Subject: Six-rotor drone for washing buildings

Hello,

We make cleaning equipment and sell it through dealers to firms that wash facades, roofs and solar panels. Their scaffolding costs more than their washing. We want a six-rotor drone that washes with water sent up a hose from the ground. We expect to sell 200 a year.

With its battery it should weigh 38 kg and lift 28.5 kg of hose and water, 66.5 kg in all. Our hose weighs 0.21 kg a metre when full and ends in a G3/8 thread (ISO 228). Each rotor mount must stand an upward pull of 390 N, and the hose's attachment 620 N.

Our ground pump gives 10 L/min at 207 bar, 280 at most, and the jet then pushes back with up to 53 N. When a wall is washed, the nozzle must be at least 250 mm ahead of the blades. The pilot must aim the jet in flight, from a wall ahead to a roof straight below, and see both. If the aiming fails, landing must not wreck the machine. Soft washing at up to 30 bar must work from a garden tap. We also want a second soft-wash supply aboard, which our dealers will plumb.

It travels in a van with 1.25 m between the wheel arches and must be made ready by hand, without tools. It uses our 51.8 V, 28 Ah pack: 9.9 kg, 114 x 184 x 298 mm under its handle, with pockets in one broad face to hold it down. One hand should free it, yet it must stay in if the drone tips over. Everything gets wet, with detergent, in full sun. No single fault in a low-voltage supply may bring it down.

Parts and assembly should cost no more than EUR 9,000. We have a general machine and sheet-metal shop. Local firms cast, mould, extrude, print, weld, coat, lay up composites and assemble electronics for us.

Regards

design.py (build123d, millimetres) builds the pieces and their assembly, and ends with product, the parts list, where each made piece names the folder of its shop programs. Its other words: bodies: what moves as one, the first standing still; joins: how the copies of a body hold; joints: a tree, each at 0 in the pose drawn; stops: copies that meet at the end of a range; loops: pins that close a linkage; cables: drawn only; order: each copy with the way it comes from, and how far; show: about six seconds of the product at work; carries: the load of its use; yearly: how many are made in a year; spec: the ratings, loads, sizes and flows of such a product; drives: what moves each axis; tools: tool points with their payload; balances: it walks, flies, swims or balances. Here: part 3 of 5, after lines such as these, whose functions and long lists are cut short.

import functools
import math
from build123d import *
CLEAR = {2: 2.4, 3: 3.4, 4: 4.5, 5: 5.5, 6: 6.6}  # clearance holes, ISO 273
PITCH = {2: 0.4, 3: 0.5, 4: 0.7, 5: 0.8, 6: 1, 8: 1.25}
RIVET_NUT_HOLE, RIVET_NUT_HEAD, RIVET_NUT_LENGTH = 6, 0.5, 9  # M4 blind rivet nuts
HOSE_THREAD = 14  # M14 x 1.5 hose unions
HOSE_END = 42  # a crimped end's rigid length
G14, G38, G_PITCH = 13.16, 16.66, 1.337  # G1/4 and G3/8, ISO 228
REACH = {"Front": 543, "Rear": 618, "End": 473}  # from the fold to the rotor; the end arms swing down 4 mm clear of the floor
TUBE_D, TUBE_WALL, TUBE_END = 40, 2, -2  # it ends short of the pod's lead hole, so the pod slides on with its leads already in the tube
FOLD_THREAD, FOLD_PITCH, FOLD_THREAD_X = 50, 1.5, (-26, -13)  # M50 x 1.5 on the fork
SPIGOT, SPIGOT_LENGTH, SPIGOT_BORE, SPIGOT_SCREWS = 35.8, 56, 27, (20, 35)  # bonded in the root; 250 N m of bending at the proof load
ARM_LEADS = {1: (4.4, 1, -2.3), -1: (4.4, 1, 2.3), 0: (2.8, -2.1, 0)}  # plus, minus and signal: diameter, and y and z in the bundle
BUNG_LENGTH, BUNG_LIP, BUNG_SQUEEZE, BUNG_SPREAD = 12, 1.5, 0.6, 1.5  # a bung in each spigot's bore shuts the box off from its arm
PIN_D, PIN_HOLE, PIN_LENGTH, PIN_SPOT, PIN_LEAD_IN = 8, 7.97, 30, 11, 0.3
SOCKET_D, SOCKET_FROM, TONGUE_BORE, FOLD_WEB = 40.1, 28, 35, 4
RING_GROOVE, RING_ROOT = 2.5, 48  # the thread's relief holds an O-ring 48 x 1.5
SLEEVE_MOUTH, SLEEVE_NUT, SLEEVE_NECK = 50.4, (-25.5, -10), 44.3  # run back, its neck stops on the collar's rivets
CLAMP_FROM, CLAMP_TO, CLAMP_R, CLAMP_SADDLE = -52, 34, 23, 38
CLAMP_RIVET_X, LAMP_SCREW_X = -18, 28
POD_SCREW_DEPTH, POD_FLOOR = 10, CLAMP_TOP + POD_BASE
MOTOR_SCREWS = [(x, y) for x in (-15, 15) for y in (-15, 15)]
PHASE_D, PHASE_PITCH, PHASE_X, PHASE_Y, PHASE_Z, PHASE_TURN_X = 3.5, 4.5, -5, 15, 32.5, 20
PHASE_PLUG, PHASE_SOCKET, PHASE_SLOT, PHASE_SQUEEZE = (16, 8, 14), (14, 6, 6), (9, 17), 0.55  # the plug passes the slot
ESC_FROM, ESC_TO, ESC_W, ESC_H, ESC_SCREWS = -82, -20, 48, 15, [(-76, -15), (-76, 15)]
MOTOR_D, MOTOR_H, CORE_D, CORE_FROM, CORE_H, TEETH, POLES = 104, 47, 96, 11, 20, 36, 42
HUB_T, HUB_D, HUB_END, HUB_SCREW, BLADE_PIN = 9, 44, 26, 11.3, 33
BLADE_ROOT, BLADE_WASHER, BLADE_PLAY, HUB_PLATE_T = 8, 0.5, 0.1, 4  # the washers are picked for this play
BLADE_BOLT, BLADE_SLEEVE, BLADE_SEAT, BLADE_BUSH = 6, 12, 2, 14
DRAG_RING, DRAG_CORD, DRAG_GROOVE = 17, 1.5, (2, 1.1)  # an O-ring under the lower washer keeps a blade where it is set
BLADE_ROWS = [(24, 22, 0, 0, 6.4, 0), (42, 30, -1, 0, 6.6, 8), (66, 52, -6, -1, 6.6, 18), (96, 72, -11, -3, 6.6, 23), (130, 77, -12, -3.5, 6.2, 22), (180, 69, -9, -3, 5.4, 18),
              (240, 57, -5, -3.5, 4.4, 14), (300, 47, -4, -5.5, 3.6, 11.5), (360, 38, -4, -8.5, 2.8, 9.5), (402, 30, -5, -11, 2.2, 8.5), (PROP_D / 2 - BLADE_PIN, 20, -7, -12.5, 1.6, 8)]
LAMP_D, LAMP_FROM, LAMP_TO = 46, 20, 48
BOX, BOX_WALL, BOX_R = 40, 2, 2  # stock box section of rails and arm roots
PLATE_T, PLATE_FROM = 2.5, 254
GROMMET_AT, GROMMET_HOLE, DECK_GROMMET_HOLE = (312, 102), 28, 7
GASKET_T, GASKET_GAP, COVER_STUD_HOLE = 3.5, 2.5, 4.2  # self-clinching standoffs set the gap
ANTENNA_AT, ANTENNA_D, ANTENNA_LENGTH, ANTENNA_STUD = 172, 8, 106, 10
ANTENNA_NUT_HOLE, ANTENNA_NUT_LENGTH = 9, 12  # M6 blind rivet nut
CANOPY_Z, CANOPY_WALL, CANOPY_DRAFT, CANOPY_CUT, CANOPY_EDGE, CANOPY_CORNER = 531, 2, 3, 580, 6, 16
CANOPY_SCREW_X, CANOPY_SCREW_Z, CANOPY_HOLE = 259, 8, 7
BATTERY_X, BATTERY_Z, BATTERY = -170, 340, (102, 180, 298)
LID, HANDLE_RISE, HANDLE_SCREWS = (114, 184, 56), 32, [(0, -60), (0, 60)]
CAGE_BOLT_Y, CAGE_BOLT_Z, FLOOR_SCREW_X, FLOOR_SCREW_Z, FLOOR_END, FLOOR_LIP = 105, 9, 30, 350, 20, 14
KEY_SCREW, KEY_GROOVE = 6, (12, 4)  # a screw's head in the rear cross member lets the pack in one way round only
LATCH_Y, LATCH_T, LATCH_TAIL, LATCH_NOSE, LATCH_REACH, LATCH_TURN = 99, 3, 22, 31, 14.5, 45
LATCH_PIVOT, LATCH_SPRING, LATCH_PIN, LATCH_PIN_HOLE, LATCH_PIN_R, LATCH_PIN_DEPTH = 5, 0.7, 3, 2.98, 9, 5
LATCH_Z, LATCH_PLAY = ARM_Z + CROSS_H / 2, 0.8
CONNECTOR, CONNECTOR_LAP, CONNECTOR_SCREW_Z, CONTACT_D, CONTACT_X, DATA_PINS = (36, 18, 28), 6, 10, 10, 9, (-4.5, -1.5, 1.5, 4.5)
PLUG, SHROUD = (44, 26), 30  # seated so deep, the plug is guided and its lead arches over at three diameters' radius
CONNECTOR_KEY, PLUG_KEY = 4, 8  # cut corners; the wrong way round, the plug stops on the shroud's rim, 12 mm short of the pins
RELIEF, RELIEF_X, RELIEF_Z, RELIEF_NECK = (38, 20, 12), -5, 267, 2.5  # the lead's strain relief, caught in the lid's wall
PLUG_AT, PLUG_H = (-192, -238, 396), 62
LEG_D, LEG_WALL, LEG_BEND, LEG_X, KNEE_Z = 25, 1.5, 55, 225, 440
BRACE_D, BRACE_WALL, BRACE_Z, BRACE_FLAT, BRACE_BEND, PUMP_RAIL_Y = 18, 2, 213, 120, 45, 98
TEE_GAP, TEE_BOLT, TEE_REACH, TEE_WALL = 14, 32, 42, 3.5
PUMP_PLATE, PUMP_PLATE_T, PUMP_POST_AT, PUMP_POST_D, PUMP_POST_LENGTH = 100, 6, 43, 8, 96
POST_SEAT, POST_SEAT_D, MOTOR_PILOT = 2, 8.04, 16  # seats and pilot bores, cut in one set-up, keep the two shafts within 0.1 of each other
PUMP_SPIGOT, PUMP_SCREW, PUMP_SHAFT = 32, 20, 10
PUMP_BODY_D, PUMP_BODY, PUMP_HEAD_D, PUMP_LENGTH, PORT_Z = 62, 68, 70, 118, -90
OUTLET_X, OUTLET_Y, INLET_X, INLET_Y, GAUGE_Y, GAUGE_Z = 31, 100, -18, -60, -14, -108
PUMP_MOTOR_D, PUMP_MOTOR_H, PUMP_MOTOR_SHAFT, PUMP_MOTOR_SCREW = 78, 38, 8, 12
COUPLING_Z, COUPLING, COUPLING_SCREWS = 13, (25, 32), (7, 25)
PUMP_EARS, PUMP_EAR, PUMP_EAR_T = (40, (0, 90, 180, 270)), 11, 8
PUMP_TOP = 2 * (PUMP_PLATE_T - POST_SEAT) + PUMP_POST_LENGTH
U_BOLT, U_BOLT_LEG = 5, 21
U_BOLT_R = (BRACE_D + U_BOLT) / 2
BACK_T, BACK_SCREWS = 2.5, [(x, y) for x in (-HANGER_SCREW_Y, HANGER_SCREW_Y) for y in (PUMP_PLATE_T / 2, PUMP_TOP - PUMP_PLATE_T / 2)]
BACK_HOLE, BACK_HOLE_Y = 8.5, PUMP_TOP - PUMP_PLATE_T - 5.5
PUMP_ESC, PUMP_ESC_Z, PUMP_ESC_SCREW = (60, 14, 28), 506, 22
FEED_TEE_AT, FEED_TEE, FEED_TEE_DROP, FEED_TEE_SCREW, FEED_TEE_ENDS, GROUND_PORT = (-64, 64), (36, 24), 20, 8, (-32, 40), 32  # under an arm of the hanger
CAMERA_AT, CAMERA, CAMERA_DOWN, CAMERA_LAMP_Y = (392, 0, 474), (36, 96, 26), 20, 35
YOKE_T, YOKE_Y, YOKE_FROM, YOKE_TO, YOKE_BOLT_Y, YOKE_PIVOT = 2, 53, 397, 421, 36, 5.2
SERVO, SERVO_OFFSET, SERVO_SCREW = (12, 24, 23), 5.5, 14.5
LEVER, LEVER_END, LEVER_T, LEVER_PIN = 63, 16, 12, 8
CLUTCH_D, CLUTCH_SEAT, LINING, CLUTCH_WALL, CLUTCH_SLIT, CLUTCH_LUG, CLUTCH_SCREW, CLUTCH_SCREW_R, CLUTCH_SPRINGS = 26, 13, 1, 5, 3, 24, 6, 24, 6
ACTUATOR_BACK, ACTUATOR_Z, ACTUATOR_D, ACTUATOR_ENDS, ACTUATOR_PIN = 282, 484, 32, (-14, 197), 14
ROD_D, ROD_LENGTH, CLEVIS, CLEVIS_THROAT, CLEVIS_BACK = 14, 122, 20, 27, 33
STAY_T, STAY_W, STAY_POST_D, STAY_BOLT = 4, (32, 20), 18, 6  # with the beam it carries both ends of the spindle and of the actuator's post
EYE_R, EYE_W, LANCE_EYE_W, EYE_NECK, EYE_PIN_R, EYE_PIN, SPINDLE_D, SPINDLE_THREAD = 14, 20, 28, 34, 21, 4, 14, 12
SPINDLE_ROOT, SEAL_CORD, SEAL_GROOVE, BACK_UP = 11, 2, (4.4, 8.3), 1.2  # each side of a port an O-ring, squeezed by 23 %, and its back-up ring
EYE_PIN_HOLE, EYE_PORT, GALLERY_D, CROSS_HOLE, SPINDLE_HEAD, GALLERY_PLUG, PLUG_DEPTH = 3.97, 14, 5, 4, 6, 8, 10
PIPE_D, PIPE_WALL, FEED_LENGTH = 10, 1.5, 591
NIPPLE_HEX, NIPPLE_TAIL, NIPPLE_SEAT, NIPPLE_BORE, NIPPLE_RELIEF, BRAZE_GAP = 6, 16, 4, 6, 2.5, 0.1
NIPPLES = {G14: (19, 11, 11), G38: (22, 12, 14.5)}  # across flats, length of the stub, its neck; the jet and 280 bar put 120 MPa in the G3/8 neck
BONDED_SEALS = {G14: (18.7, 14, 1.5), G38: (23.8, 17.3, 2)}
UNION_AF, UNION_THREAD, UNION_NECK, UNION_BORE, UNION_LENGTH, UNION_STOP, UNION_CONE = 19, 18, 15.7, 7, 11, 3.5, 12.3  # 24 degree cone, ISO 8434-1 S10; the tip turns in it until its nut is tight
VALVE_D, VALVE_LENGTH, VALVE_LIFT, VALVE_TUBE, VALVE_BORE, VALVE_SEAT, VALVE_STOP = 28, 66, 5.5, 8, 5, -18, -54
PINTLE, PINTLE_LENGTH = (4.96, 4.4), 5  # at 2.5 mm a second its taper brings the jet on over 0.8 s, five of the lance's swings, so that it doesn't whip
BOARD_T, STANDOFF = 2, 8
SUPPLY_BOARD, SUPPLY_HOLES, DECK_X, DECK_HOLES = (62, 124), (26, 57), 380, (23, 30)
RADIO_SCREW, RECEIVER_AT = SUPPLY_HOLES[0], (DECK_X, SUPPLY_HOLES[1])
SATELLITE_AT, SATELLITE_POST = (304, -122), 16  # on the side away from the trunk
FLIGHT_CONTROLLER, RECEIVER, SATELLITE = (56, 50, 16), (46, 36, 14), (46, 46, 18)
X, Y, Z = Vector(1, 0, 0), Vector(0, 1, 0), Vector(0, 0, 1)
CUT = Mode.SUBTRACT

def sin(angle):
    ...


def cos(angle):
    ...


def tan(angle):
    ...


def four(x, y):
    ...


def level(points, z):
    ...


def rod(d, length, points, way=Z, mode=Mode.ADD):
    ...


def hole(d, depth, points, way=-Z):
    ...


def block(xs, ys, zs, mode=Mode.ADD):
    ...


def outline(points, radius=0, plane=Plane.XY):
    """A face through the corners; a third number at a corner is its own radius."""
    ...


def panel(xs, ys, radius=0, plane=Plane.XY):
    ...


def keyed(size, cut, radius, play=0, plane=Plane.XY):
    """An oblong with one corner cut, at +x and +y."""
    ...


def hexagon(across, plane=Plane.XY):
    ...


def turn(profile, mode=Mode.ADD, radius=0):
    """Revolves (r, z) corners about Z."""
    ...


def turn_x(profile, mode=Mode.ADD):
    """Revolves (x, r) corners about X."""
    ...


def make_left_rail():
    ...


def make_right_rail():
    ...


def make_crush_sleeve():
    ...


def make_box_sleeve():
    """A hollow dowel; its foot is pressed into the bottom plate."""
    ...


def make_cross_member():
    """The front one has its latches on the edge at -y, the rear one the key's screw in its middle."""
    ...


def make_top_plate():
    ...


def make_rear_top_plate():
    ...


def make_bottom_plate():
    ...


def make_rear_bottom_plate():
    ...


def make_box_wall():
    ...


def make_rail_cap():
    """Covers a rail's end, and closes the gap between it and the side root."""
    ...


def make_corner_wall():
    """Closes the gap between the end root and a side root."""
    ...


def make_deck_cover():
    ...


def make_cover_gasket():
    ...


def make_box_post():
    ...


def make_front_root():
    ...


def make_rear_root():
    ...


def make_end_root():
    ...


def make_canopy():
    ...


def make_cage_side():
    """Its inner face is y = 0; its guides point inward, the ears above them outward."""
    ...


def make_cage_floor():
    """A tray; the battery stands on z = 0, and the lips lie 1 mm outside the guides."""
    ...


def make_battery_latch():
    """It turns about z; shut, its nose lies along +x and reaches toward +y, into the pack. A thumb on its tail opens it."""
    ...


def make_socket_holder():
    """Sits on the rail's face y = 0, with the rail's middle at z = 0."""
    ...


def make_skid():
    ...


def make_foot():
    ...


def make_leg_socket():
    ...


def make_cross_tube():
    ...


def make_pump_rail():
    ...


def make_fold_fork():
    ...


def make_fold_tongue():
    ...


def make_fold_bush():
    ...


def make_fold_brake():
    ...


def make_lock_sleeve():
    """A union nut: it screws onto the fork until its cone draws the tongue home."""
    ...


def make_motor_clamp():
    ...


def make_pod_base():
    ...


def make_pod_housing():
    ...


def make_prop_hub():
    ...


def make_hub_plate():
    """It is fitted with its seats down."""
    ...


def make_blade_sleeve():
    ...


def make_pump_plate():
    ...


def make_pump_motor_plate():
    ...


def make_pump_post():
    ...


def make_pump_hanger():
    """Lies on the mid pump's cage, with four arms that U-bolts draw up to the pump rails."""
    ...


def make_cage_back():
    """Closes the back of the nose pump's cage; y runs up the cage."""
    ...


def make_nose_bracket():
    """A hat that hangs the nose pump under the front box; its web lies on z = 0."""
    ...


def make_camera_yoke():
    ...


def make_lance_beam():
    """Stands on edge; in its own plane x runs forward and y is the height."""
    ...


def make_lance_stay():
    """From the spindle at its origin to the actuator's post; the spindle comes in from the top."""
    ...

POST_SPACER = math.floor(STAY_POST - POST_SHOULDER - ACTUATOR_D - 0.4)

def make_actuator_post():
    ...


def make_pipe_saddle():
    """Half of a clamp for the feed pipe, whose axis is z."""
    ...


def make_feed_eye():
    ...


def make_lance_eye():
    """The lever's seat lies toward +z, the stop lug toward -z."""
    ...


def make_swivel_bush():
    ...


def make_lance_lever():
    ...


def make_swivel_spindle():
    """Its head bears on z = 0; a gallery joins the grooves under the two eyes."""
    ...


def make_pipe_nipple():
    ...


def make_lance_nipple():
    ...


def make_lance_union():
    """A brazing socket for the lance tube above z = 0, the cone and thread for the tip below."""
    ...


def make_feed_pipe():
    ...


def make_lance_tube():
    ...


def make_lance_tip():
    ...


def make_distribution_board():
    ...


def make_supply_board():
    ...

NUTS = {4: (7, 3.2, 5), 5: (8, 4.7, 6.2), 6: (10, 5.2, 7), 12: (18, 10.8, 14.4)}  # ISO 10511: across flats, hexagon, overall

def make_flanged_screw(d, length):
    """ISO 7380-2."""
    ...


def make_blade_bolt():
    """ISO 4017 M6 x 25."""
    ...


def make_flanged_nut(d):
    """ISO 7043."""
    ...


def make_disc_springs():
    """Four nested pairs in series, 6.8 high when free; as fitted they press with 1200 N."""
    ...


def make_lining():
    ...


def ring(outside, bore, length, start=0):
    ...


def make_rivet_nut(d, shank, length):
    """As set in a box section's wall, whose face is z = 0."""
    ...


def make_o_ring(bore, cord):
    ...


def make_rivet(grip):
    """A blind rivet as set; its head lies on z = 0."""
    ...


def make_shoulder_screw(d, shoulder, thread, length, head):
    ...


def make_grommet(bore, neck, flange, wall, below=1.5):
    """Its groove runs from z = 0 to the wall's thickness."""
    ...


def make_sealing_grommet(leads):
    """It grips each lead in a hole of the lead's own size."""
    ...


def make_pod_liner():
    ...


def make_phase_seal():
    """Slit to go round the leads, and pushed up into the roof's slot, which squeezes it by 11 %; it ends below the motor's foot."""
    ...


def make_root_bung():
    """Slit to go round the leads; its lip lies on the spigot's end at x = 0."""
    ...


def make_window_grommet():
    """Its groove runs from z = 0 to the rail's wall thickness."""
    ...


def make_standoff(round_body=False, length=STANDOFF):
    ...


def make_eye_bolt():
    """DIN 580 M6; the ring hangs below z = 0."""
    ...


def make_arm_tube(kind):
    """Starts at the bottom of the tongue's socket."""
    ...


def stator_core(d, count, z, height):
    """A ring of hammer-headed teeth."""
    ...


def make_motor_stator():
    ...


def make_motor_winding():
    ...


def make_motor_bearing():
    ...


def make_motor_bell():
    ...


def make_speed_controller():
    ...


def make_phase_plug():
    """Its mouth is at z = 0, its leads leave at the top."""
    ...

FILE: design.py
def make_lamp_body():
    """Its spigot lies in the end of the motor clamp."""
    r, spigot = LAMP_D / 2 - 0.2, TUBE_D / 2
    with BuildPart() as lamp:
        turn_x([(LAMP_FROM, spigot - 4), (LAMP_FROM, spigot - 0.5), (LAMP_FROM + 0.5, spigot), (CLAMP_TO, spigot), (CLAMP_TO, r), (LAMP_TO, r), (LAMP_TO, 0), (LAMP_TO - 2, 0), (LAMP_TO - 2, spigot - 4)])
        hole(3, LAMP_D, [(LAMP_SCREW_X, LAMP_D / 2, 0)], -Y)
    return lamp.part


def make_lamp_lens():
    x, r = LAMP_TO, LAMP_D / 2
    with BuildPart() as lens:
        turn_x([(x, 0), (x, r), (x + 8, r), (x + 13, r - 3), (x + 15, r - 8), (x + 15, 12), (x + 13.5, 11), (x + 13.5, 9.5), (x + 16, 8), (x + 16.5, 0)])
        extrude(panel((-7, 7), (-38, -18), 2, Plane.YZ.offset(x + 1)), 9)
        for k in range(8):
            hole(4, 3, [(x + 15, 16.5 * cos(45 * k), 16.5 * sin(45 * k))], -X)
    return lens.part


def blade_section(x, chord, sweep_y, z, thick, pitch, hand):
    """A cambered foil whose leading edge looks toward hand * y."""
    foil = [(0.5, 0), (0.42, 0.36), (0.2, 0.6), (-0.12, 0.54), (-0.4, 0.24), (-0.5, 0), (-0.4, -0.1), (-0.12, -0.24), (0.2, -0.38), (0.42, -0.3)]
    points = [Vector(x, hand * (sweep_y + u * chord * cos(pitch) - v * thick * sin(pitch)), z + u * chord * sin(pitch) + v * thick * cos(pitch)) for u, v in foil]
    return Face(Wire([Edge.make_spline(points, periodic=True, parameters=list(range(len(foil) + 1)))]))


def make_blade(hand):
    with BuildPart() as blade:
        loft([blade_section(*row, hand) for row in BLADE_ROWS])
        r, t = HUB_END / 2, BLADE_ROOT / 2
        extrude(outline([(-r, -r, r - 0.5), (32, -r, 4), (32, r, 4), (-r, r, r - 0.5)]), t, both=True)
        hole(BLADE_BUSH + 0.05, BLADE_ROOT, [(0, 0, t)])
    return blade.part


# ---------------------------------------------------------------- bought: battery
def make_battery():
    (w, d, h), (lid_w, lid_d, lid_h), ledge = BATTERY, LID, LATCH_Z - BATTERY_Z - LATCH_PLAY
    relief = make_battery_outlet()
    with BuildPart() as battery:
        extrude(panel((-w / 2, w / 2), (-d / 2, d / 2), 6), h - lid_h)
        extrude(panel((-lid_w / 2, lid_w / 2), (-lid_d / 2, lid_d / 2), 9, Plane.XY.offset(h - lid_h)), lid_h)
        chamfer(battery.edges().group_by(Axis.Z)[-1] + battery.edges().group_by(Axis.Z)[0], 3)
        block((-lid_w / 2 + 14, lid_w / 2 - 14), (-lid_d / 2 + 22, lid_d / 2 - 22), (h - 5, h), CUT)
        hole(4, 7, level(HANDLE_SCREWS, h - 5))
        for x, y in four(lid_w / 2, 32):  # ribbing of the lid
            block((x - 1.5, x + 1.5), (y - 1.5, y + 1.5), (h - lid_h + 14, h), CUT)
        with BuildSketch(Plane.XY.offset(h - lid_h + 13)):  # the seam between the lid and its skirt
            Rectangle(lid_w + 2, lid_d + 2)
            RectangleRounded(lid_w - 1.6, lid_d - 1.6, 8.2, mode=CUT)
        extrude(amount=1, mode=CUT)
        for x, y in four(lid_w / 2 - 19, lid_d / 2 - 12):  # pads on the lid's corners
            extrude(panel((x - 14, x + 14), (y - 8, y + 8), 3, Plane.XY.offset(h)), 4, taper=15)
        block((-w / 2, KEY_GROOVE[1] - w / 2), (-KEY_GROOVE[0] / 2, KEY_GROOVE[0] / 2), (0, h - lid_h), CUT)
        for x, y in four(FLOOR_SCREW_X, d / 2):  # guide grooves
            block((x - 6, x + 6), (y - 3, y + 3), (0, h - lid_h), CUT)
        for side in (-1, 1):  # slots for the latches
            block((w / 2 - 9, w / 2), (side * (LATCH_Y - LATCH_NOSE - 5), side * d / 2), (ledge, ledge + LATCH_T + 3), CUT)
        add(Pos(RELIEF_X, -lid_d / 2, RELIEF_Z) * relief, mode=CUT)
    return battery.part


def make_battery_handle():
    h, half = BATTERY[2] - 5, LID[1] / 2 - 26
    with BuildPart() as handle:
        with BuildSketch(Plane.YZ):
            with BuildLine():
                ThreePointArc((-half, h), (0, h + HANDLE_RISE + 5), (half, h))
                Line((half, h), (half - 10, h))
                ThreePointArc((half - 10, h), (0, h + HANDLE_RISE - 2), (10 - half, h))
                Line((10 - half, h), (-half, h))
            make_face()
        extrude(amount=13, both=True)
        hole(CLEAR[4], 3, level(HANDLE_SCREWS, h), Z)
        hole(8.4, HANDLE_RISE, level(HANDLE_SCREWS, h + 3), Z)
    return handle.part


def make_battery_outlet():
    (w, h, proud), neck = RELIEF, RELIEF_NECK
    with BuildPart() as outlet:
        extrude(panel((-w / 2, w / 2), (-h / 2, h / 2), 5, Plane.XZ.offset(-2 * neck)), proud + 2 * neck)
        extrude(panel((-w / 2 - 1, w / 2 + 1), (-h / 2 - 1, h / 2 + 1), 0, Plane.XZ), -neck, mode=CUT)  # groove
        extrude(panel((2 - w / 2, w / 2 - 2), (2 - h / 2, h / 2 - 2), 3, Plane.XZ), -neck)
    return outlet.part


def make_battery_plug():
    """Its mouth is at z = 0, its lead leaves at the top."""
    with BuildPart() as plug:
        loft([keyed(size, cut, 5, 0, Plane.XY.offset(z)) for z, size, cut in ((0, PLUG, PLUG_KEY), (38, PLUG, PLUG_KEY), (PLUG_H, (26, 18), 3))], ruled=True)
        extrude(keyed(CONNECTOR, CONNECTOR_KEY, 3, 0.2), CONNECTOR_LAP, mode=CUT)
        hole(CONTACT_D, 20, [(x, 0, CONNECTOR_LAP) for x in (-CONTACT_X, CONTACT_X)], Z)
        hole(1.5, 10, [(0, y, CONNECTOR_LAP) for y in DATA_PINS], Z)
    return plug.part


def make_battery_socket():
    """It has the pins, which hold no water."""
    _, d, h = CONNECTOR
    with BuildPart() as socket:
        extrude(keyed(CONNECTOR, CONNECTOR_KEY, 3), h)
        rod(CONTACT_D, 18, [(x, 0, h) for x in (-CONTACT_X, CONTACT_X)])
        rod(1.5, 8, [(0, y, h) for y in DATA_PINS])
        hole(3, 10, [(0, -d / 2, CONNECTOR_SCREW_Z)], Y)
    return socket.part


# ---------------------------------------------------------------- bought: clamps
TEE_HALF = (LEG_D / 2 + TEE_WALL + 0.5, BRACE_D / 2 + TEE_WALL + 0.5)


def make_tee_half():
    """The leg runs along z, the cross tube along x."""
    with BuildPart() as tee:
        rod(LEG_D + 2 * TEE_WALL, 30, [(0, 0, -15)])
        rod(BRACE_D + 2 * TEE_WALL, TEE_REACH, [(0, 0, 0)], X)
        for x, high in zip((0, TEE_BOLT), TEE_HALF):
            rod(10, high, [(x, 0, 0)], Y)
        block((-LEG_D, TEE_REACH), (-LEG_D, 0.4), (-LEG_D, LEG_D), CUT)
        hole(LEG_D, 30, [(0, 0, 15)])
        hole(BRACE_D, TEE_REACH - TEE_GAP + 0.5, [(TEE_REACH, 0, 0)], -X)
        hole(CLEAR[4], LEG_D, [(x, 0, 0) for x in (0, TEE_BOLT)], Y)
    return tee.part

def make_u_bolt():
    """It lies over a tube along x, with its legs toward -z."""
    with BuildPart() as bolt:
        revolve(Face(Wire.make_circle(U_BOLT / 2, Plane(origin=(0, U_BOLT_R, 0)))), Axis.X, 180)
        rod(U_BOLT, U_BOLT_LEG, [(0, y, 0) for y in (-U_BOLT_R, U_BOLT_R)], -Z)
    return bolt.part


# ---------------------------------------------------------------- bought: water
EAR_SCREWS = [(PUMP_EARS[0] * cos(a), PUMP_EARS[0] * sin(a)) for a in PUMP_EARS[1]]


def pump_ears(way):
    with BuildSketch(Plane.XY.offset(-PUMP_BODY), mode=Mode.PRIVATE) as ears:
        with PolarLocations(PUMP_EARS[0] - 6, len(EAR_SCREWS)):
            SlotCenterToCenter(12, PUMP_EAR)
    extrude(ears.sketch, PUMP_EAR_T, way)


def make_pump_body():
    r, spigot = PUMP_BODY_D / 2, PUMP_SPIGOT / 2 - 0.02
    with BuildPart() as body:
        turn([(PUMP_SHAFT / 2 + 0.03, 5), (spigot - 0.8, 5), (spigot, 4.2), (spigot, 0), (r + 3, 0), (r + 3, -14), (r, -17), (r, 10 - PUMP_BODY), (r + 3, 8 - PUMP_BODY), (r + 3, -PUMP_BODY), (0, -PUMP_BODY),
              (0, -50), (r - 5, -50), (r - 5, -18), (PUMP_SHAFT / 2 + 0.03, -18)])
        pump_ears(Z)
        hole(CLEAR[4], PUMP_EAR_T, level(EAR_SCREWS, -PUMP_BODY), Z)
        hole(5, 12, level(four(PUMP_SCREW, PUMP_SCREW), 0))
    return body.part


def make_pump_shaft():
    with BuildPart() as shaft:
        rod(PUMP_SHAFT, 47, [(0, 0, -19)])
        rod(48, 22, [(0, 0, -18.1)], -Z)
        split(bisect_by=Plane(origin=(0, 0, -30), z_dir=(sin(9), 0, cos(9))))  # the swash plate
        block((PUMP_SHAFT / 2 - 0.5, PUMP_SHAFT), (-PUMP_SHAFT, PUMP_SHAFT), (COUPLING_Z, 30), CUT)
    return shaft.part


def make_pump_head():
    r, z0 = PUMP_HEAD_D / 2, -PUMP_BODY
    with BuildPart() as head:
        turn([(0, z0), (r, z0), (r, z0 - 7), (r - 4, z0 - 9), (r - 4, 10 - PUMP_LENGTH), (r - 7, 7 - PUMP_LENGTH), (0, 7 - PUMP_LENGTH)])
        pump_ears(-Z)
        for a in (90, 210, 330):  # valve chambers and their caps
            x, y = 22 * cos(a), 22 * sin(a)
            rod(24, PUMP_LENGTH - PUMP_BODY - 9, [(x, y, z0 - 3)], -Z)
            extrude(hexagon(17, Plane(origin=(x, y, -PUMP_LENGTH))), 7)
        for d, length in ((22, -INLET_Y - 24), (17, -INLET_Y - 18), (13.5, -INLET_Y)):  # inlet, a nipple for a garden hose's quick connector
            rod(d, length, [(INLET_X, 0, PORT_Z)], -Y)
        for y, length in ((INLET_Y + 1, 3), (INLET_Y + 7, 4)):
            rod(15.8, length, [(INLET_X, y, PORT_Z)], Y)
        extrude(panel((OUTLET_X - 10, OUTLET_X + 10), (PORT_Z - 10, PORT_Z + 10), 6, Plane.XZ.offset(10)), 6 - OUTLET_Y)  # unloader
        rod(HOSE_THREAD, 16, [(OUTLET_X, OUTLET_Y, PORT_Z)], -Y)
        rod(12, 42, [(OUTLET_X + 8, 59, PORT_Z)], X)
        extrude(hexagon(16, Plane(origin=(OUTLET_X + 42, 59, PORT_Z), z_dir=X)), 13)
        rod(14, 34, [(OUTLET_X, 48, PORT_Z + 4)])
        rod(9, 32, [(OUTLET_X, 75, PORT_Z)], -Z)
        rod(18, 36, [(10, GAUGE_Y, GAUGE_Z)], X)
        hole(4, PUMP_EAR_T, level(EAR_SCREWS, z0))
        hole(8, -INLET_Y, [(INLET_X, INLET_Y, PORT_Z)], Y)
        hole(9, OUTLET_X - INLET_X + 10, [(INLET_X - 5, 0, PORT_Z)], X)
        hole(6, OUTLET_Y, [(OUTLET_X, OUTLET_Y, PORT_Z)], -Y)
        hole(10, 10, [(46, GAUGE_Y, GAUGE_Z)], -X)
        hole(3, math.hypot(GAUGE_Y, PORT_Z - GAUGE_Z), [(OUTLET_X - 4, 0, PORT_Z)], Vector(0, GAUGE_Y, GAUGE_Z - PORT_Z))
        hole(4, 22, [(46, GAUGE_Y, GAUGE_Z)], -X)
    return head.part


def make_port_plug():
    with BuildPart() as plug:
        rod(10, 8, [(0, 0, 0)], -Z)
        extrude(hexagon(14), 4)
    return plug.part


def make_feed_tee():
    """The pump's hose comes in at +x, the ground hose at +y, and the water leaves at -x. The check valves in both inlets are not drawn"""
    (w, d), (outlet, inlet) = FEED_TEE, FEED_TEE_ENDS
    with BuildPart() as tee:
        extrude(panel((-w / 2, w / 2), (-d / 2, d / 2), 2, Plane.XY.offset(FEED_TEE_DROP)), -FEED_TEE_DROP - d / 2)
        rod(20, inlet - 14, [(0, 0, 0)], X)
        rod(HOSE_THREAD, inlet - outlet, [(outlet, 0, 0)], X)
        rod(d, GROUND_PORT, [(0, 0, 0)], Y)
        hole(6, inlet - outlet, [(outlet, 0, 0)], X)
        hole(6, GROUND_PORT, [(0, 0, 0)], Y)
        hole(G38, 13, [(0, GROUND_PORT, 0)], -Y)  # G3/8, ISO 228
        hole(4, 10, [(x, 0, FEED_TEE_DROP) for x in (-FEED_TEE_SCREW, FEED_TEE_SCREW)])
    return tee.part


def make_pump_motor_stator():
    with BuildPart() as stator:
        stator_core(PUMP_MOTOR_D - 9, 24, 12, 16)
        turn([(PUMP_MOTOR_SHAFT / 2 + 0.03, 0), (6.5, 0), (6.5, -3), (MOTOR_PILOT / 2 - 0.02, -3), (MOTOR_PILOT / 2 - 0.02, 0), (23, 0), (23, 8), (11, 9), (11, 18), (22.5, 18), (22.5, 22), (11, 22), (11, 31), (PUMP_MOTOR_SHAFT / 2 + 0.03, 31)])
        hole(4, 7.5, level(four(PUMP_MOTOR_SCREW, PUMP_MOTOR_SCREW), 0), Z)
    return stator.part


def make_pump_motor_bell():
    r, shaft, h, end = PUMP_MOTOR_D / 2, PUMP_MOTOR_SHAFT / 2, PUMP_MOTOR_H, PUMP_TOP - PUMP_PLATE_T - COUPLING_Z - COUPLING[1] / 2 - 1
    with BuildPart() as bell:
        turn([(0, -1.5), (6, -1.5), (6, -0.1), (shaft, -0.1), (shaft, 31.1), (9, 31.1), (10, h - 5), (r - 4, h - 5), (r - 4, 10), (r, 10), (r, h - 4), (r - 2, h - 2), (12, h - 2), (10, h), (shaft, h), (shaft, end), (0, end)])
        hole(12, 6, [(24 * cos(a), 24 * sin(a), h - 1) for a in range(0, 360, 60)])
        block((shaft - 0.5, shaft), (-shaft, shaft), (end - 16, end), CUT)
    return bell.part


def make_coupling():
    d, length = COUPLING
    with BuildPart() as coupling:
        turn([(PUMP_SHAFT / 2 + 0.01, 0), (d / 2, 0), (d / 2, 12), (d / 2 - 1, 12), (d / 2 - 1, length - 12), (d / 2, length - 12), (d / 2, length), (PUMP_MOTOR_SHAFT / 2 + 0.01, length),
              (PUMP_MOTOR_SHAFT / 2 + 0.01, length / 2 - 1), (PUMP_SHAFT / 2 + 0.01, length / 2 - 1)])
        hole(4, d / 2, [(0, 0, z) for z in COUPLING_SCREWS], X)
    return coupling.part


def make_pump_controller():
    w, d, h = PUMP_ESC
    with BuildPart() as esc:
        extrude(panel((-w / 2, w / 2), (-h / 2, h / 2), 3), d)
        hole(3, 7, [(x, 0, 0) for x in (-PUMP_ESC_SCREW, PUMP_ESC_SCREW)], Z)
    return esc.part


def make_hose_end():
    """The union nut and stem of a crimped end; the nipple's end bears on z = 0."""
    with BuildPart() as end:
        turn([(HOSE_THREAD / 2, -12), (12, -12), (13, -11), (13, 23), (11, 25), (4, 25), (4, HOSE_END), (2.5, HOSE_END), (2.5, 0), (HOSE_THREAD / 2, 0)])
        hole(3, 32, [(13.7 * cos(a), 13.7 * sin(a), -12) for a in range(0, 360, 30)], Z)
    return end.part


def make_hose_ferrule():
    with BuildPart() as ferrule:
        turn([(4, 25), (7, 25), (7, 29), (6.5, 30), (6.5, 39), (7, 40), (7, HOSE_END), (4, HOSE_END)])
    return ferrule.part


def make_valve_body():
    """The water leaves at z = 0 through a G1/4 port, which six holes round the flat seat feed."""
    r, length, guide, room = VALVE_D / 2, VALVE_LENGTH, VALVE_TUBE / 2 + 0.02, VALVE_SEAT - VALVE_LIFT - 2.5
    pintle = [(PINTLE[0] / 2, VALVE_SEAT), (PINTLE[0] / 2, VALVE_SEAT - 1), (PINTLE[1] / 2, VALVE_SEAT - PINTLE_LENGTH), (0, VALVE_SEAT - PINTLE_LENGTH)]
    with BuildPart() as valve:
        turn([(G14 / 2, 0), (10.5, 0), (10.5, -12), (r, -14), (r, 6 - length), (10.5, 4 - length), (10.5, -length), (HOSE_THREAD / 2, -length), (HOSE_THREAD / 2, -length - 14), (3, -length - 14),
              (3, VALVE_STOP), (guide, VALVE_STOP), (guide, room), (7, room), (7, VALVE_SEAT), *pintle, (0, -12), (G14 / 2, -12)])
        hole(2, -VALVE_SEAT, [(5.5 * cos(a), 5.5 * sin(a), VALVE_SEAT) for a in range(0, 360, 60)], Z)
    return valve.part


def make_valve_poppet():
    """A control tube that the water runs through. It seats on a sharp edge of its own outside diameter, so the pressure on its two ends cancels,
    and the coil works against a 15 N spring and 12 N of seal friction only. A dashpot slows it both ways. Coil, spring, dashpot and seals are not drawn"""
    r, end = VALVE_TUBE / 2, VALVE_STOP + VALVE_LIFT
    with BuildPart() as poppet:
        turn([(r, VALVE_SEAT), (r, end), (VALVE_BORE / 2, end), (VALVE_BORE / 2, VALVE_SEAT - 1)])
    return poppet.part


def make_cutting_ring():
    """The union's mouth is z = 0, and the tip leaves along +z."""
    r, mouth = PIPE_D / 2, UNION_CONE / 2
    with BuildPart() as olive:
        turn([(r, -4.5), (mouth - 4.5 * tan(12), -4.5), (mouth, 0), (mouth, 0.5), (7, 1), (7, 3), (r + 0.2, 4.8), (r, 4.8)])
    return olive.part


def make_union_nut():
    r = UNION_THREAD / 2
    with BuildPart() as nut:
        extrude(hexagon(22, Plane.XY.offset(-8)), 16.5)
        turn([(0, -8), (11, -8), (13, -6.8), (13, 7.3), (11, 8.5), (0, 8.5)], Mode.INTERSECT)
        turn([(0, -8), (r, -8), (r, 2.5), (7.5, 2.5), (PIPE_D / 2 + 0.15, 4.85), (PIPE_D / 2 + 0.15, 8.5), (0, 8.5)], CUT)
    return nut.part


def make_actuator_body():
    """Its rear pin lies along z, its axis along x."""
    (back, front), r = ACTUATOR_ENDS, ACTUATOR_D / 2
    with BuildPart() as body:
        turn_x([(back, 0), (back, r - 1), (back + 1, r), (front - 2, r), (front, r - 2), (front, ROD_D / 2 + 0.05), (front - ROD_LENGTH, ROD_D / 2 + 0.05), (front - ROD_LENGTH, 0)])
        hole(ACTUATOR_PIN, ACTUATOR_D, [(0, 0, r)])
    return body.part


def make_actuator_rod():
    """Its clevis pin lies along z."""
    half, gap = LEVER_END / 2, LEVER_T / 2 + 0.1
    with BuildPart() as ram:
        extrude(outline([(-CLEVIS_BACK, -half, 0), (half, -half, half - 0.5), (half, half, half - 0.5), (-CLEVIS_BACK, half, 0)]), CLEVIS / 2 - 0.1, both=True)
        block((-CLEVIS_THROAT, half), (-half, half), (-gap, gap), CUT)
        rod(ROD_D, ROD_LENGTH, [(-CLEVIS_BACK, 0, 0)], -X)
        hole(LEVER_PIN, CLEVIS, [(0, 0, CLEVIS / 2)])
    return ram.part


def make_coupler():
    """G1/4 at z = 0, a quarter-inch quick socket at the far end."""
    with BuildPart() as coupler:
        extrude(hexagon(UNION_AF), 13)
        turn([(0, 13), (9, 13), (9, 17), (11.5, 17), (11.5, 21), (10.8, 22), (10.8, 30), (11.5, 31), (11.5, 35), (0, 35)])
        hole(G14, 12, [(0, 0, 0)], Z)
        hole(6, 35, [(0, 0, 0)], Z)
        hole(11.8, 17, [(0, 0, 35)])
    return coupler.part


def make_nozzle():
    with BuildPart() as nozzle:
        turn([(2.5, 18), (5.9, 18), (5.9, 35), (11, 35), (11.5, 36), (11.5, 41), (9, 47), (5, 47), (4, 43), (0.55, 43), (0.55, 39), (2.5, 36)])
    return nozzle.part


# ---------------------------------------------------------------- bought: camera and electronics
def make_camera():
    d, w, h = CAMERA
    with BuildPart() as camera:
        extrude(panel((-w / 2, w / 2), (-h / 2, h / 2), h / 2 - 1, Plane.YZ.offset(20 - d)), d)
        rod(10, YOKE_Y - 0.2, [(0, 0, 0)], -Y)
        for y in (-CAMERA_LAMP_Y, 0, CAMERA_LAMP_Y):
            rod(21, 3, [(20, y, 0)], X)
            hole(16, 3, [(23, y, 0)], -X)
        hole(4, 9, [(0, 0.2 - YOKE_Y, 0)], Y)
        hole(4.98, 5, [(0, w / 2, 0)], -Y)  # splined to the servo
    return camera.part


def make_servo():
    """Its output lies on the y axis."""
    w, d, h = SERVO
    with BuildPart() as servo:
        block((-w / 2, w / 2), (YOKE_Y - 2.5, YOKE_Y - 2.5 + d), (SERVO_OFFSET - h / 2, SERVO_OFFSET + h / 2))
        block((-w / 2, w / 2), (YOKE_Y + YOKE_T, YOKE_Y + YOKE_T + 2), (SERVO_OFFSET - SERVO_SCREW - 2.5, SERVO_OFFSET + SERVO_SCREW + 2.5))
        hole(CLEAR[2], 2, [(0, YOKE_Y + YOKE_T, SERVO_OFFSET + s * SERVO_SCREW) for s in (-1, 1)], Y)
        hole(5.06, 8, [(0, YOKE_Y - 2.5, 0)], Y)
        hole(8, 2.2, [(0, YOKE_Y + 3.3, 0)], Y)
    return servo.part


def make_servo_output():
    with BuildPart() as output:
        rod(5, YOKE_Y + 5.4 - CAMERA[1] / 2 + 5, [(0, CAMERA[1] / 2 - 5, 0)], Y)
        rod(7.8, 2, [(0, YOKE_Y + 3.4, 0)], Y)
    return output.part


def module(size, ears, holes):
    """A cased unit on a foot with clearance holes for M3."""
    w, d, h = size
    with BuildPart() as unit:
        extrude(panel((-ears[0] / 2, ears[0] / 2), (-ears[1] / 2, ears[1] / 2), 4), 2)
        extrude(panel((-w / 2, w / 2), (-d / 2, d / 2), 4), h)
        chamfer(unit.edges().group_by(Axis.Z)[-1], 1.5)
        hole(CLEAR[3], 2, level(holes, 2))
    return unit.part


def make_flight_controller():
    return module(FLIGHT_CONTROLLER, (FLIGHT_CONTROLLER[0], 2 * DECK_HOLES[1] + 10), four(*DECK_HOLES))


def make_radio(size):
    return module(size, (2 * RADIO_SCREW + 10, 20), [(x, 0) for x in (-RADIO_SCREW, RADIO_SCREW)])


def make_antenna():
    r = ANTENNA_D / 2
    with BuildPart() as antenna:
        turn([(0, ANTENNA_STUD), (3, ANTENNA_STUD), (3, 0), (r + 1, 0), (r + 1, -18), (r, -20), (r - 0.5, 2 - ANTENNA_LENGTH), (r - 2, -ANTENNA_LENGTH), (0, -ANTENNA_LENGTH)])
    return antenna.part


# ---------------------------------------------------------------- pieces
def made(maker, material, finish, **more):
    return maker, {"folder": maker.__name__[5:], "material": material, "finish": finish, **more}


def bought(maker, name, finish, material=None, grams=None, **more):
    return maker, {"bought": name, "finish": finish, **({"material": material} if material else {}), **({"grams": grams} if grams else {}), **more}


def thread(male, d, start, way, length, pitch=None):
    return {"male": male, "d": d, "pitch": pitch or PITCH[d], "from": list(Vector(start)), "to": list(Vector(start) + way * length)}


def tapped(d, points, way, length):
    return [thread(False, d, p, way, length) for p in points]


AL, PROFILE, SHEET, STAINLESS = "aluminium 6061-T6", "aluminium 6063-T6", "aluminium 5052-H32", "stainless steel 304"
BRASS, BRONZE = "brass C360", "phosphor bronze"
BLACK, ANODISED, BRIGHT, STEEL, RUBBER, PLASTIC = "#161618 paint", "#161618 anodised aluminium", "aluminium", "stainless steel", "black rubber", "#18181a plastic"
MOTOR = "brushless outrunner motor 9620, 100 rpm/V, 52 V 4700 W, IPX6"
LAMP = "navigation lamp LED 12 V 3 W for a 40 mm tube"
PACK = "lithium battery 14S 51.8 V 28 Ah with protection board, thermistor and CAN link"
PUMP = "axial plunger pump 10 L/min, inlet 10 bar at most, with unloader set to 30 bar"
PUMP_MOTOR = "brushless outrunner motor 6916, 60 rpm/V, 52 V 900 W"
VALVE = "pressure-balanced coaxial solenoid valve G1/4, 12 V 10 W, 400 bar, normally shut, damped to open and shut in 2 s"
HOSE = "crimped hose end with M14x1.5 union nut, 400 bar"
ACTUATOR = "sealed linear actuator 12 V 18 W, 100 mm stroke, 1000 N at 5 mm/s, self-locking, with driver and position feedback"
CONNECTOR_KIND = "keyed anti-spark battery {} 350 A, 700 A for 5 s, with four data pins"
QUICK = "quarter-inch quick coupler G1/4 with 0 degree nozzle, 1.1 mm"
FPV = "sealed 1080p camera with two lamps, 12 V 8 W"
TILT = "waterproof micro servo 5 V 3 W, 0.4 N m"
# The leads through each floor's sealing grommets, from the grommet's middle: x, y, diameter. +y is outboard on one side, inboard on the other
GROMMET_LEADS = {"Front right": [(-4, 6, 6), (5, 5, 2.8)], "Front left": [(-4, -6, 6), (5, -5, 2.8), (-2, 6, 3.5), (6, 3, 2.8)],
                 "Rear right": [(-5.5, -3, 10), (5.5, -3, 10), (0, 7.5, 4)], "Rear left": [(-3.5, 0, 4), (3.5, 0, 4)]}


def port_thread(size):
    return [thread(False, size, (EYE_NECK, 0, 0), -X, EYE_PORT - 2 * G_PITCH, G_PITCH)]


def stub_thread(size, length, pitch=G_PITCH):
    return [thread(True, size, (0, 0, -NIPPLE_RELIEF), -Z, length - NIPPLE_RELIEF, pitch)]


def standoff_threads(length=STANDOFF):
    return [thread(True, 3, (0, 0, 0), -Z, 4), thread(False, 3, (0, 0, length), -Z, 6)]


HEAD_THREADS = [thread(False, 10, (46, GAUGE_Y, GAUGE_Z), -X, 10, 1), *tapped(4, level(EAR_SCREWS, -PUMP_BODY), -Z, PUMP_EAR_T)]
PIECES = {
    "Left rail": made(make_left_rail, PROFILE, BLACK),
    "Right rail": made(make_right_rail, PROFILE, BLACK),
    "Crush sleeve": made(make_crush_sleeve, STAINLESS, STEEL),
    "Box sleeve": made(make_box_sleeve, AL, BRIGHT),
    "Cross member": made(make_cross_member, AL, ANODISED),
    "Top plate": made(make_top_plate, AL, ANODISED),
    "Bottom plate": made(make_bottom_plate, AL, ANODISED),
    "Rear top plate": made(make_rear_top_plate, AL, ANODISED),
    "Rear bottom plate": made(make_rear_bottom_plate, AL, ANODISED),
    "Rail cap": made(make_rail_cap, SHEET, ANODISED),
    "Corner wall": made(make_corner_wall, SHEET, ANODISED),
    "Deck cover": made(make_deck_cover, "ASA", PLASTIC),
    "Cover gasket": made(make_cover_gasket, "foam", RUBBER),
    "Box wall": made(make_box_wall, PROFILE, ANODISED),
    "Box post": made(make_box_post, AL, ANODISED),
    "Front root": made(make_front_root, PROFILE, ANODISED),
    "Rear root": made(make_rear_root, PROFILE, ANODISED),
    "End root": made(make_end_root, PROFILE, ANODISED),
    "Canopy": made(make_canopy, "ASA", "#f6e408 plastic"),
    "Cage side": made(make_cage_side, SHEET, BLACK),
    "Cage floor": made(make_cage_floor, SHEET, BLACK),
    "Battery latch": made(make_battery_latch, AL, ANODISED),
    "Socket holder": made(make_socket_holder, "PA12", PLASTIC),
    "Skid": made(make_skid, PROFILE, BLACK),
    "Foot": made(make_foot, "rubber EPDM", "#2a2b2e rubber"),
    "Leg socket": made(make_leg_socket, AL, ANODISED),
    "Cross tube": made(make_cross_tube, AL, BLACK),
    "Pump rail": made(make_pump_rail, AL, BLACK),
    "Fold fork": made(make_fold_fork, AL, ANODISED, threads=[thread(True, FOLD_THREAD, (FOLD_THREAD_X[0], 0, 0), X, FOLD_THREAD_X[1] - FOLD_THREAD_X[0], FOLD_PITCH)]),
    "Fold tongue": made(make_fold_tongue, AL, ANODISED),
    "Fold bush": made(make_fold_bush, BRONZE, "bronze"),
    "Fold brake": made(make_fold_brake, "acetal (POM)", "white plastic"),
    "Lock sleeve": made(make_lock_sleeve, AL, ANODISED, threads=[thread(False, FOLD_THREAD, (SLEEVE_NUT[0], 0, 0), X, SLEEVE_NUT[1] - SLEEVE_NUT[0], FOLD_PITCH)]),
    "Motor clamp": made(make_motor_clamp, PROFILE, ANODISED),
    "Pod base": made(make_pod_base, AL, ANODISED),
    "Pod housing": made(make_pod_housing, AL, ANODISED),
    "Prop hub": made(make_prop_hub, "aluminium 7075-T6", ANODISED),
    "Hub plate": made(make_hub_plate, "aluminium 7075-T6", ANODISED),
    "Blade sleeve": made(make_blade_sleeve, STAINLESS, STEEL),
    "Pump plate": made(make_pump_plate, AL, BRIGHT),
    "Pump motor plate": made(make_pump_motor_plate, AL, BRIGHT),
    "Pump post": made(make_pump_post, AL, BRIGHT),
    "Pump hanger": made(make_pump_hanger, AL, BRIGHT),
    "Cage back": made(make_cage_back, AL, BRIGHT),
    "Nose bracket": made(make_nose_bracket, SHEET, BLACK),
    "Camera yoke": made(make_camera_yoke, SHEET, BLACK),
    "Lance beam": made(make_lance_beam, AL, ANODISED),
    "Pipe saddle": made(make_pipe_saddle, "acetal (POM)", PLASTIC),
    "Feed eye": made(make_feed_eye, BRASS, "brass", threads=port_thread(G14)),
    "Lance eye": made(make_lance_eye, BRASS, "brass", threads=port_thread(G38)),
    "Swivel bush": made(make_swivel_bush, BRONZE, "bronze"),
    "Lance lever": made(make_lance_lever, AL, ANODISED),
    "Lance stay": made(make_lance_stay, AL, ANODISED),
    "Actuator post": made(make_actuator_post, AL, ANODISED),
    "Swivel spindle": made(make_swivel_spindle, STAINLESS, STEEL),
    "Pipe nipple": made(make_pipe_nipple, STAINLESS, STEEL, threads=stub_thread(G14, NIPPLES[G14][1])),
    "Lance nipple": made(make_lance_nipple, STAINLESS, STEEL, threads=stub_thread(G38, NIPPLES[G38][1])),
    "Lance union": made(make_lance_union, STAINLESS, STEEL, threads=stub_thread(UNION_THREAD, UNION_LENGTH, 1.5)),
    "Feed pipe": made(make_feed_pipe, STAINLESS, STEEL),
    "Lance tube": made(make_lance_tube, STAINLESS, STEEL),
    "Lance tip": made(make_lance_tip, STAINLESS, STEEL),
    "Distribution board": made(make_distribution_board, "FR4", "green"),
    "Supply board": made(make_supply_board, "FR4", "green"),
    **{f"{kind} arm tube": bought(functools.partial(make_arm_tube, kind), f"carbon fibre tube 40 x 36 x {reach - SOCKET_FROM + TUBE_END}, cut and drilled", "#1d1d1f plastic", "carbon fibre",
                                  round((reach - SOCKET_FROM + TUBE_END) * 0.37)) for kind, reach in REACH.items()},
    "Fold pin": bought(lambda: ring(PIN_D, 0, PIN_LENGTH), f"ISO2338 {PIN_D}x{PIN_LENGTH}", STEEL),
    "Sleeve O-ring": bought(lambda: make_o_ring(RING_ROOT, 1.5), f"ORING {RING_ROOT}x1.5", RUBBER),
    "Collar rivet": bought(lambda: make_rivet(4.2), "blind rivet ISO 15983 4 x 8, stainless", STEEL, STAINLESS, set=True),
    "Clamp rivet": bought(lambda: make_rivet(5.2), "blind rivet ISO 15983 4 x 10, stainless", STEEL, STAINLESS, set=True),
    "Motor stator": bought(make_motor_stator, MOTOR, "blackened steel", "steel", 400, threads=tapped(4, level(MOTOR_SCREWS, 0), Z, 7.5)),
    "Motor winding": bought(make_motor_winding, MOTOR, "copper", "copper", 210),
    "Motor bearing": bought(make_motor_bearing, MOTOR, "steel", "steel", 11),
    "Motor bell": bought(make_motor_bell, MOTOR, BLACK, "steel", 330, threads=tapped(4, level(four(HUB_SCREW, HUB_SCREW), MOTOR_H), -Z, 7.5)),
    "Speed controller": bought(make_speed_controller, "potted brushless speed controller 14S, 120 A peak, with lamp output", "#30343a plastic", "aluminium", 110, threads=tapped(3, level(ESC_SCREWS, POD_FLOOR), Z, 7)),
    "Pod liner": bought(make_pod_liner, "rubber push-in bush 15 x 18 x 6", RUBBER, "rubber EPDM"),
    "Phase seal": bought(make_phase_seal, f"slit rubber cable seal {PHASE_SLOT[0]} x {PHASE_SLOT[1]} for three leads of {PHASE_D} mm", RUBBER, "rubber EPDM"),
    "Phase plug": bought(make_phase_plug, "keyed three-pole motor plug 60 A, 120 A for 10 s", "#d9a514 plastic", "PA6", 5),
    "Root bung": bought(make_root_bung, f"slit rubber bung {SPIGOT_BORE} x {BUNG_LENGTH}, punched for leads of {', '.join(str(lead[0]) for lead in ARM_LEADS.values())} mm", RUBBER, "rubber EPDM"),
    "Lamp body": bought(make_lamp_body, LAMP, PLASTIC, "PC", 12, threads=[thread(False, 3, (LAMP_SCREW_X, s * TUBE_D / 2, 0), Y * -s, 4) for s in (-1, 1)]),
    "Lamp lens": bought(make_lamp_lens, LAMP, "#e9eeee plastic", "PC", 14),
    "Anticlockwise blade": bought(lambda: make_blade(1), "carbon folding propeller blade 36 x 19 CCW", "#3b3b3e plastic", "carbon fibre", 115),
    "Clockwise blade": bought(lambda: make_blade(-1), "carbon folding propeller blade 36 x 19 CW", "#3b3b3e plastic", "carbon fibre", 115),
    "Blade bush": bought(lambda: ring(BLADE_BUSH, BLADE_SLEEVE, BLADE_ROOT), f"PTFE-lined bronze bush ISO 3547 {BLADE_SLEEVE} x {BLADE_BUSH} x {BLADE_ROOT}", "bronze", BRONZE),
    "Blade washer": bought(lambda: ring(HUB_END - 1, BLADE_SLEEVE + 0.2, BLADE_WASHER), f"nylon friction washer {BLADE_SLEEVE} x {HUB_END - 1} x {BLADE_WASHER}", PLASTIC, "PA6"),
    "Blade O-ring": bought(lambda: make_o_ring(DRAG_RING, DRAG_CORD), f"ORING {DRAG_RING}x{DRAG_CORD}", RUBBER),
    "Blade bolt": bought(make_blade_bolt, f"ISO4017 M{BLADE_BOLT}x25", STEEL),
    "Battery": bought(make_battery, PACK, "#d3d6dc plastic", "PC", 9850, threads=tapped(4, level(HANDLE_SCREWS, BATTERY[2] - 5), -Z, 7)),
    "Battery handle": bought(make_battery_handle, PACK, RUBBER, "PA6", 40),
    "Battery outlet": bought(make_battery_outlet, PACK, RUBBER, "PA6", 10),
    "Latch pivot": bought(lambda: make_shoulder_screw(LATCH_PIVOT, LATCH_T + LATCH_SPRING, 4, 6, 9), f"low-head shoulder screw {LATCH_PIVOT} x {LATCH_T + LATCH_SPRING}, M4, stainless", STEEL, STAINLESS,
                          threads=[thread(True, 4, (0, 0, -LATCH_T - LATCH_SPRING), -Z, 6)]),
    "Latch spring": bought(lambda: ring(10, 5.3, 0.5), f"DIN137 M{LATCH_PIVOT}", STEEL),
    "Latch pin": bought(lambda: ring(LATCH_PIN, 0, 8), f"ISO2338 {LATCH_PIN}x8", STEEL),
    "Battery plug": bought(make_battery_plug, CONNECTOR_KIND.format("plug"), PLASTIC, "PA6", 70),
    "Battery socket": bought(make_battery_socket, CONNECTOR_KIND.format("socket"), "#d9a514 plastic", "PA6", 45, threads=tapped(3, [(0, -CONNECTOR[1] / 2, CONNECTOR_SCREW_Z)], Y, 10)),
    "Tee half": bought(make_tee_half, "half of a tube tee clamp 25 x 18", PLASTIC, "PA6-GF30"),
    "U-bolt": bought(make_u_bolt, "U-bolt M5 for 18 mm tube, stainless", BLACK, STAINLESS, threads=[thread(True, U_BOLT, (0, y, -U_BOLT_LEG), Z, 14) for y in (-U_BOLT_R, U_BOLT_R)]),
    "Pump body": bought(make_pump_body, PUMP, BLACK, "aluminium", 330, threads=tapped(5, level(four(PUMP_SCREW, PUMP_SCREW), 0), -Z, 12)),
    "Pump shaft": bought(make_pump_shaft, PUMP, "steel", "steel", 150),
    "Pump head": bought(make_pump_head, PUMP, "brass", "brass", 620, threads=[thread(True, HOSE_THREAD, (OUTLET_X, OUTLET_Y, PORT_Z), -Y, 14, 1.5), *HEAD_THREADS]),
    "Nose pump head": bought(make_pump_head, PUMP, "brass", "brass", 620, threads=HEAD_THREADS),
    "Port plug": bought(make_port_plug, "hexagon plug M10x1 with sealing ring", "brass", "brass", threads=[thread(True, 10, (0, 0, 0), -Z, 8, 1)]),
    "Feed tee": bought(make_feed_tee, "tee with two check valves, G3/8 and M14x1.5, 400 bar", "brass", "brass", 210,
                       threads=[*[thread(True, HOSE_THREAD, (x, 0, 0), X * -math.copysign(1, x), 13, 1.5) for x in FEED_TEE_ENDS], thread(False, G38, (0, GROUND_PORT, 0), -Y, 12, G_PITCH),
                                *tapped(4, [(x, 0, FEED_TEE_DROP) for x in (-FEED_TEE_SCREW, FEED_TEE_SCREW)], -Z, 10)]),
    "Pump motor stator": bought(make_pump_motor_stator, PUMP_MOTOR, "blackened steel", "steel", 250, threads=tapped(4, level(four(PUMP_MOTOR_SCREW, PUMP_MOTOR_SCREW), 0), Z, 7.5)),
    "Pump motor bell": bought(make_pump_motor_bell, PUMP_MOTOR, BLACK, "steel", 170),
    "Coupling": bought(make_coupling, "jaw coupling 25 x 32, bores 8 and 10", BRIGHT, "aluminium", 32, threads=tapped(4, [(COUPLING[0] / 2, 0, z) for z in COUPLING_SCREWS], -X, 7.5)),
    "Pump controller": bought(make_pump_controller, "potted brushless speed controller 14S, 30 A", PLASTIC, "aluminium", 45, threads=tapped(3, [(x, 0, 0) for x in (-PUMP_ESC_SCREW, PUMP_ESC_SCREW)], Z, 7)),
    "Hose anchor": bought(make_eye_bolt, "eye bolt DIN 580 M6, stainless", STEEL, STAINLESS, threads=[thread(True, 6, (0, 0, 0), Z, 13)]),
    "Hose end": bought(make_hose_end, HOSE, PLASTIC, "brass", 33, threads=[thread(False, HOSE_THREAD, (0, 0, 0), -Z, 12, 1.5)]),
    "Hose ferrule": bought(make_hose_ferrule, HOSE, STEEL, STAINLESS, 12),

    "Valve body": bought(make_valve_body, VALVE, BLACK, STAINLESS, 182, threads=[thread(False, G14, (0, 0, 0), -Z, 12, G_PITCH), thread(True, HOSE_THREAD, (0, 0, -VALVE_LENGTH), -Z, 14, 1.5)]),
    "Valve poppet": bought(make_valve_poppet, VALVE, STEEL, STAINLESS, 8),
    "Bonded seal": bought(lambda: ring(*BONDED_SEALS[G14]), "bonded seal 14 x 18.7 x 1.5 for G1/4", STEEL, STAINLESS),
    "Lance seal": bought(lambda: ring(*BONDED_SEALS[G38]), "bonded seal 17.3 x 23.8 x 2 for G3/8", STEEL, STAINLESS),
    "Cutting ring": bought(make_cutting_ring, "cutting ring ISO 8434-1 S10, stainless", STEEL, STAINLESS, set=True),
    "Union nut": bought(make_union_nut, "union nut ISO 8434-1 S10, M18x1.5, stainless", STEEL, STAINLESS, threads=[thread(False, UNION_THREAD, (0, 0, -8), Z, 10.5, 1.5)]),
    "Actuator body": bought(make_actuator_body, ACTUATOR, ANODISED, "aluminium", 480),
    "Actuator rod": bought(make_actuator_rod, ACTUATOR, STEEL, STAINLESS, 90),
    "Clevis pin": bought(lambda: make_shoulder_screw(LEVER_PIN, CLEVIS, 6, 10, 13), f"low-head shoulder screw {LEVER_PIN} x {CLEVIS}, M6 x 10, stainless", STEEL, STAINLESS, threads=[thread(True, 6, (0, 0, -CLEVIS), -Z, 10)]),
    "Post spacer": bought(lambda: ring(STAY_POST_D, ACTUATOR_PIN + 0.2, POST_SPACER), f"nylon spacer {ACTUATOR_PIN + 0.2} x {STAY_POST_D} x {POST_SPACER}", PLASTIC, "PA6"),
    "Clutch lining": bought(make_lining, f"woven friction lining {LEVER_T} x {LINING}, for wet running", "#7a3a28 plastic", "phenolic laminate"),
    "Disc springs": bought(make_disc_springs, "eight disc springs DIN 2093 A 12.5, stainless", STEEL, "stainless spring steel 301"),
    "Plug seal": bought(lambda: ring(14, 8.7, 1), f"bonded seal 8.7 x 14 x 1 for M{GALLERY_PLUG}", STEEL, STAINLESS),
    "Swivel O-ring": bought(lambda: make_o_ring(SPINDLE_ROOT, SEAL_CORD), f"ORING {SPINDLE_ROOT}x{SEAL_CORD}", RUBBER),
    "Back-up ring": bought(lambda: ring(SPINDLE_D, SPINDLE_ROOT, BACK_UP, -BACK_UP / 2), f"back-up ring {SPINDLE_ROOT} x {SPINDLE_D} x {BACK_UP}, NBR 90 Shore", RUBBER, "rubber"),
    "Spindle washer": bought(lambda: ring(24, 13, 2.5), f"ISO7089 M{SPINDLE_THREAD}", STEEL),
    "Clocking pin": bought(lambda: ring(EYE_PIN, 0, 24), f"ISO2338 {EYE_PIN}x24", STEEL),
    "Coupler": bought(make_coupler, QUICK, "#c9c6a8 metal", "brass", 45, threads=[thread(False, G14, (0, 0, 0), Z, 12, G_PITCH)]),
    "Nozzle": bought(make_nozzle, QUICK, "#c8201e plastic", STAINLESS, 14),
    "Camera": bought(make_camera, FPV, PLASTIC, "PC", 70, threads=tapped(4, [(0, 0.2 - YOKE_Y, 0)], Y, 9)),
    "Camera glass": bought(lambda: ring(16, 0, 2), FPV, "#cfe0dc plastic", "glass", 1),
    "Camera servo": bought(make_servo, TILT, PLASTIC, "PA6", 18),
    "Servo output": bought(make_servo_output, TILT, "steel", "steel", 2),
    "Camera pivot": bought(lambda: make_shoulder_screw(5, 2.5, 4, 6, 9), "low-head shoulder screw 5 x 2.5, M4, stainless", STEEL, STAINLESS, threads=[thread(True, 4, (0, 0, -2.5), -Z, 6)]),
    "Flight controller": bought(make_flight_controller, "flight controller with inertial sensors, barometer, CAN and two supply inputs, 5 V 5 W", "#3a3d42 paint", "aluminium", 85),
    "Receiver": bought(lambda: make_radio(RECEIVER), "radio receiver and video link, 5 V 5 W", "#3a3d42 paint", "aluminium", 50),
    "Satellite receiver": bought(lambda: make_radio(SATELLITE), "sealed satellite receiver with compass, 5 V 1 W", PLASTIC, "ABS", 45),
    "Antenna": bought(make_antenna, "whip antenna 2.4 GHz, M6 stud", RUBBER, "brass", 14, threads=[thread(True, 6, (0, 0, 0), Z, ANTENNA_STUD)]),
    "Damper": bought(lambda: make_standoff(True), "rubber bobbin 8 x 8, M3 male and female", RUBBER, "rubber", threads=standoff_threads()),
    "Standoff": bought(make_standoff, "hexagon standoff M3 x 8, male and female", "brass", "brass", threads=standoff_threads()),
    "Satellite post": bought(lambda: make_standoff(length=SATELLITE_POST), f"hexagon standoff M3 x {SATELLITE_POST}, male and female", "brass", "brass", threads=standoff_threads(SATELLITE_POST)),
    "Cover stud": bought(lambda: ring(COVER_STUD_HOLE, 3, PLATE_T + GASKET_GAP), "STANDOFF M3x5", STEEL),
    **{f"{side} grommet": bought(functools.partial(make_sealing_grommet, leads), f"sealing grommet {GROMMET_HOLE} x {PLATE_T}, punched for leads of {', '.join(str(lead[2]) for lead in leads)} mm", RUBBER, "rubber EPDM")
       for side, leads in GROMMET_LEADS.items()},
    "Deck grommet": bought(lambda: make_grommet(3.5, DECK_GROMMET_HOLE, 10, PLATE_T), "rubber grommet 3.5 x 7 x 2.5", RUBBER, "rubber EPDM"),
    "Flanged screw M5x55": bought(lambda: make_flanged_screw(5, 55), "flanged button screw ISO 7380-2 M5 x 55, 10.9, zinc flake", STEEL, "steel", threads=[thread(True, 5, (0, 0, 0), -Z, 55)]),
    "Flanged nut M5": bought(lambda: make_flanged_nut(5), "flanged lock nut ISO 7043 M5, zinc flake", STEEL, "steel", threads=tapped(5, [(0, 0, 0)], Z, NUTS[5][2])),
    "Window grommet": bought(make_window_grommet, "oblong rubber grommet 48 x 24 x 2", RUBBER, "rubber EPDM"),
    "Lead grommet": bought(lambda: make_grommet(6.2, BACK_HOLE, 10.8, BACK_T), "rubber grommet 6 x 8.5 x 2.5", RUBBER, "rubber EPDM"),
    "Canopy grommet": bought(lambda: make_grommet(4.4, CANOPY_HOLE, 9.5, CANOPY_WALL, 2.7), "rubber mounting grommet 4 x 7 x 2, 2.7 mm cushion", RUBBER, "rubber EPDM"),
    "Short canopy grommet": bought(lambda: make_grommet(4.4, CANOPY_HOLE, 9.5, CANOPY_WALL, 1.9), "rubber mounting grommet 4 x 7 x 2, 1.9 mm cushion", RUBBER, "rubber EPDM"),
    **{f"Rivet nut M{d}": bought(functools.partial(make_rivet_nut, d, shank, length), f"blind rivet nut M{d}, low head, stainless", STEEL, STAINLESS, set=True, threads=tapped(d, [(0, 0, -BOX_WALL)], -Z, length - BOX_WALL))
       for d, shank, length in ((4, RIVET_NUT_HOLE, RIVET_NUT_LENGTH), (6, ANTENNA_NUT_HOLE, ANTENNA_NUT_LENGTH))},
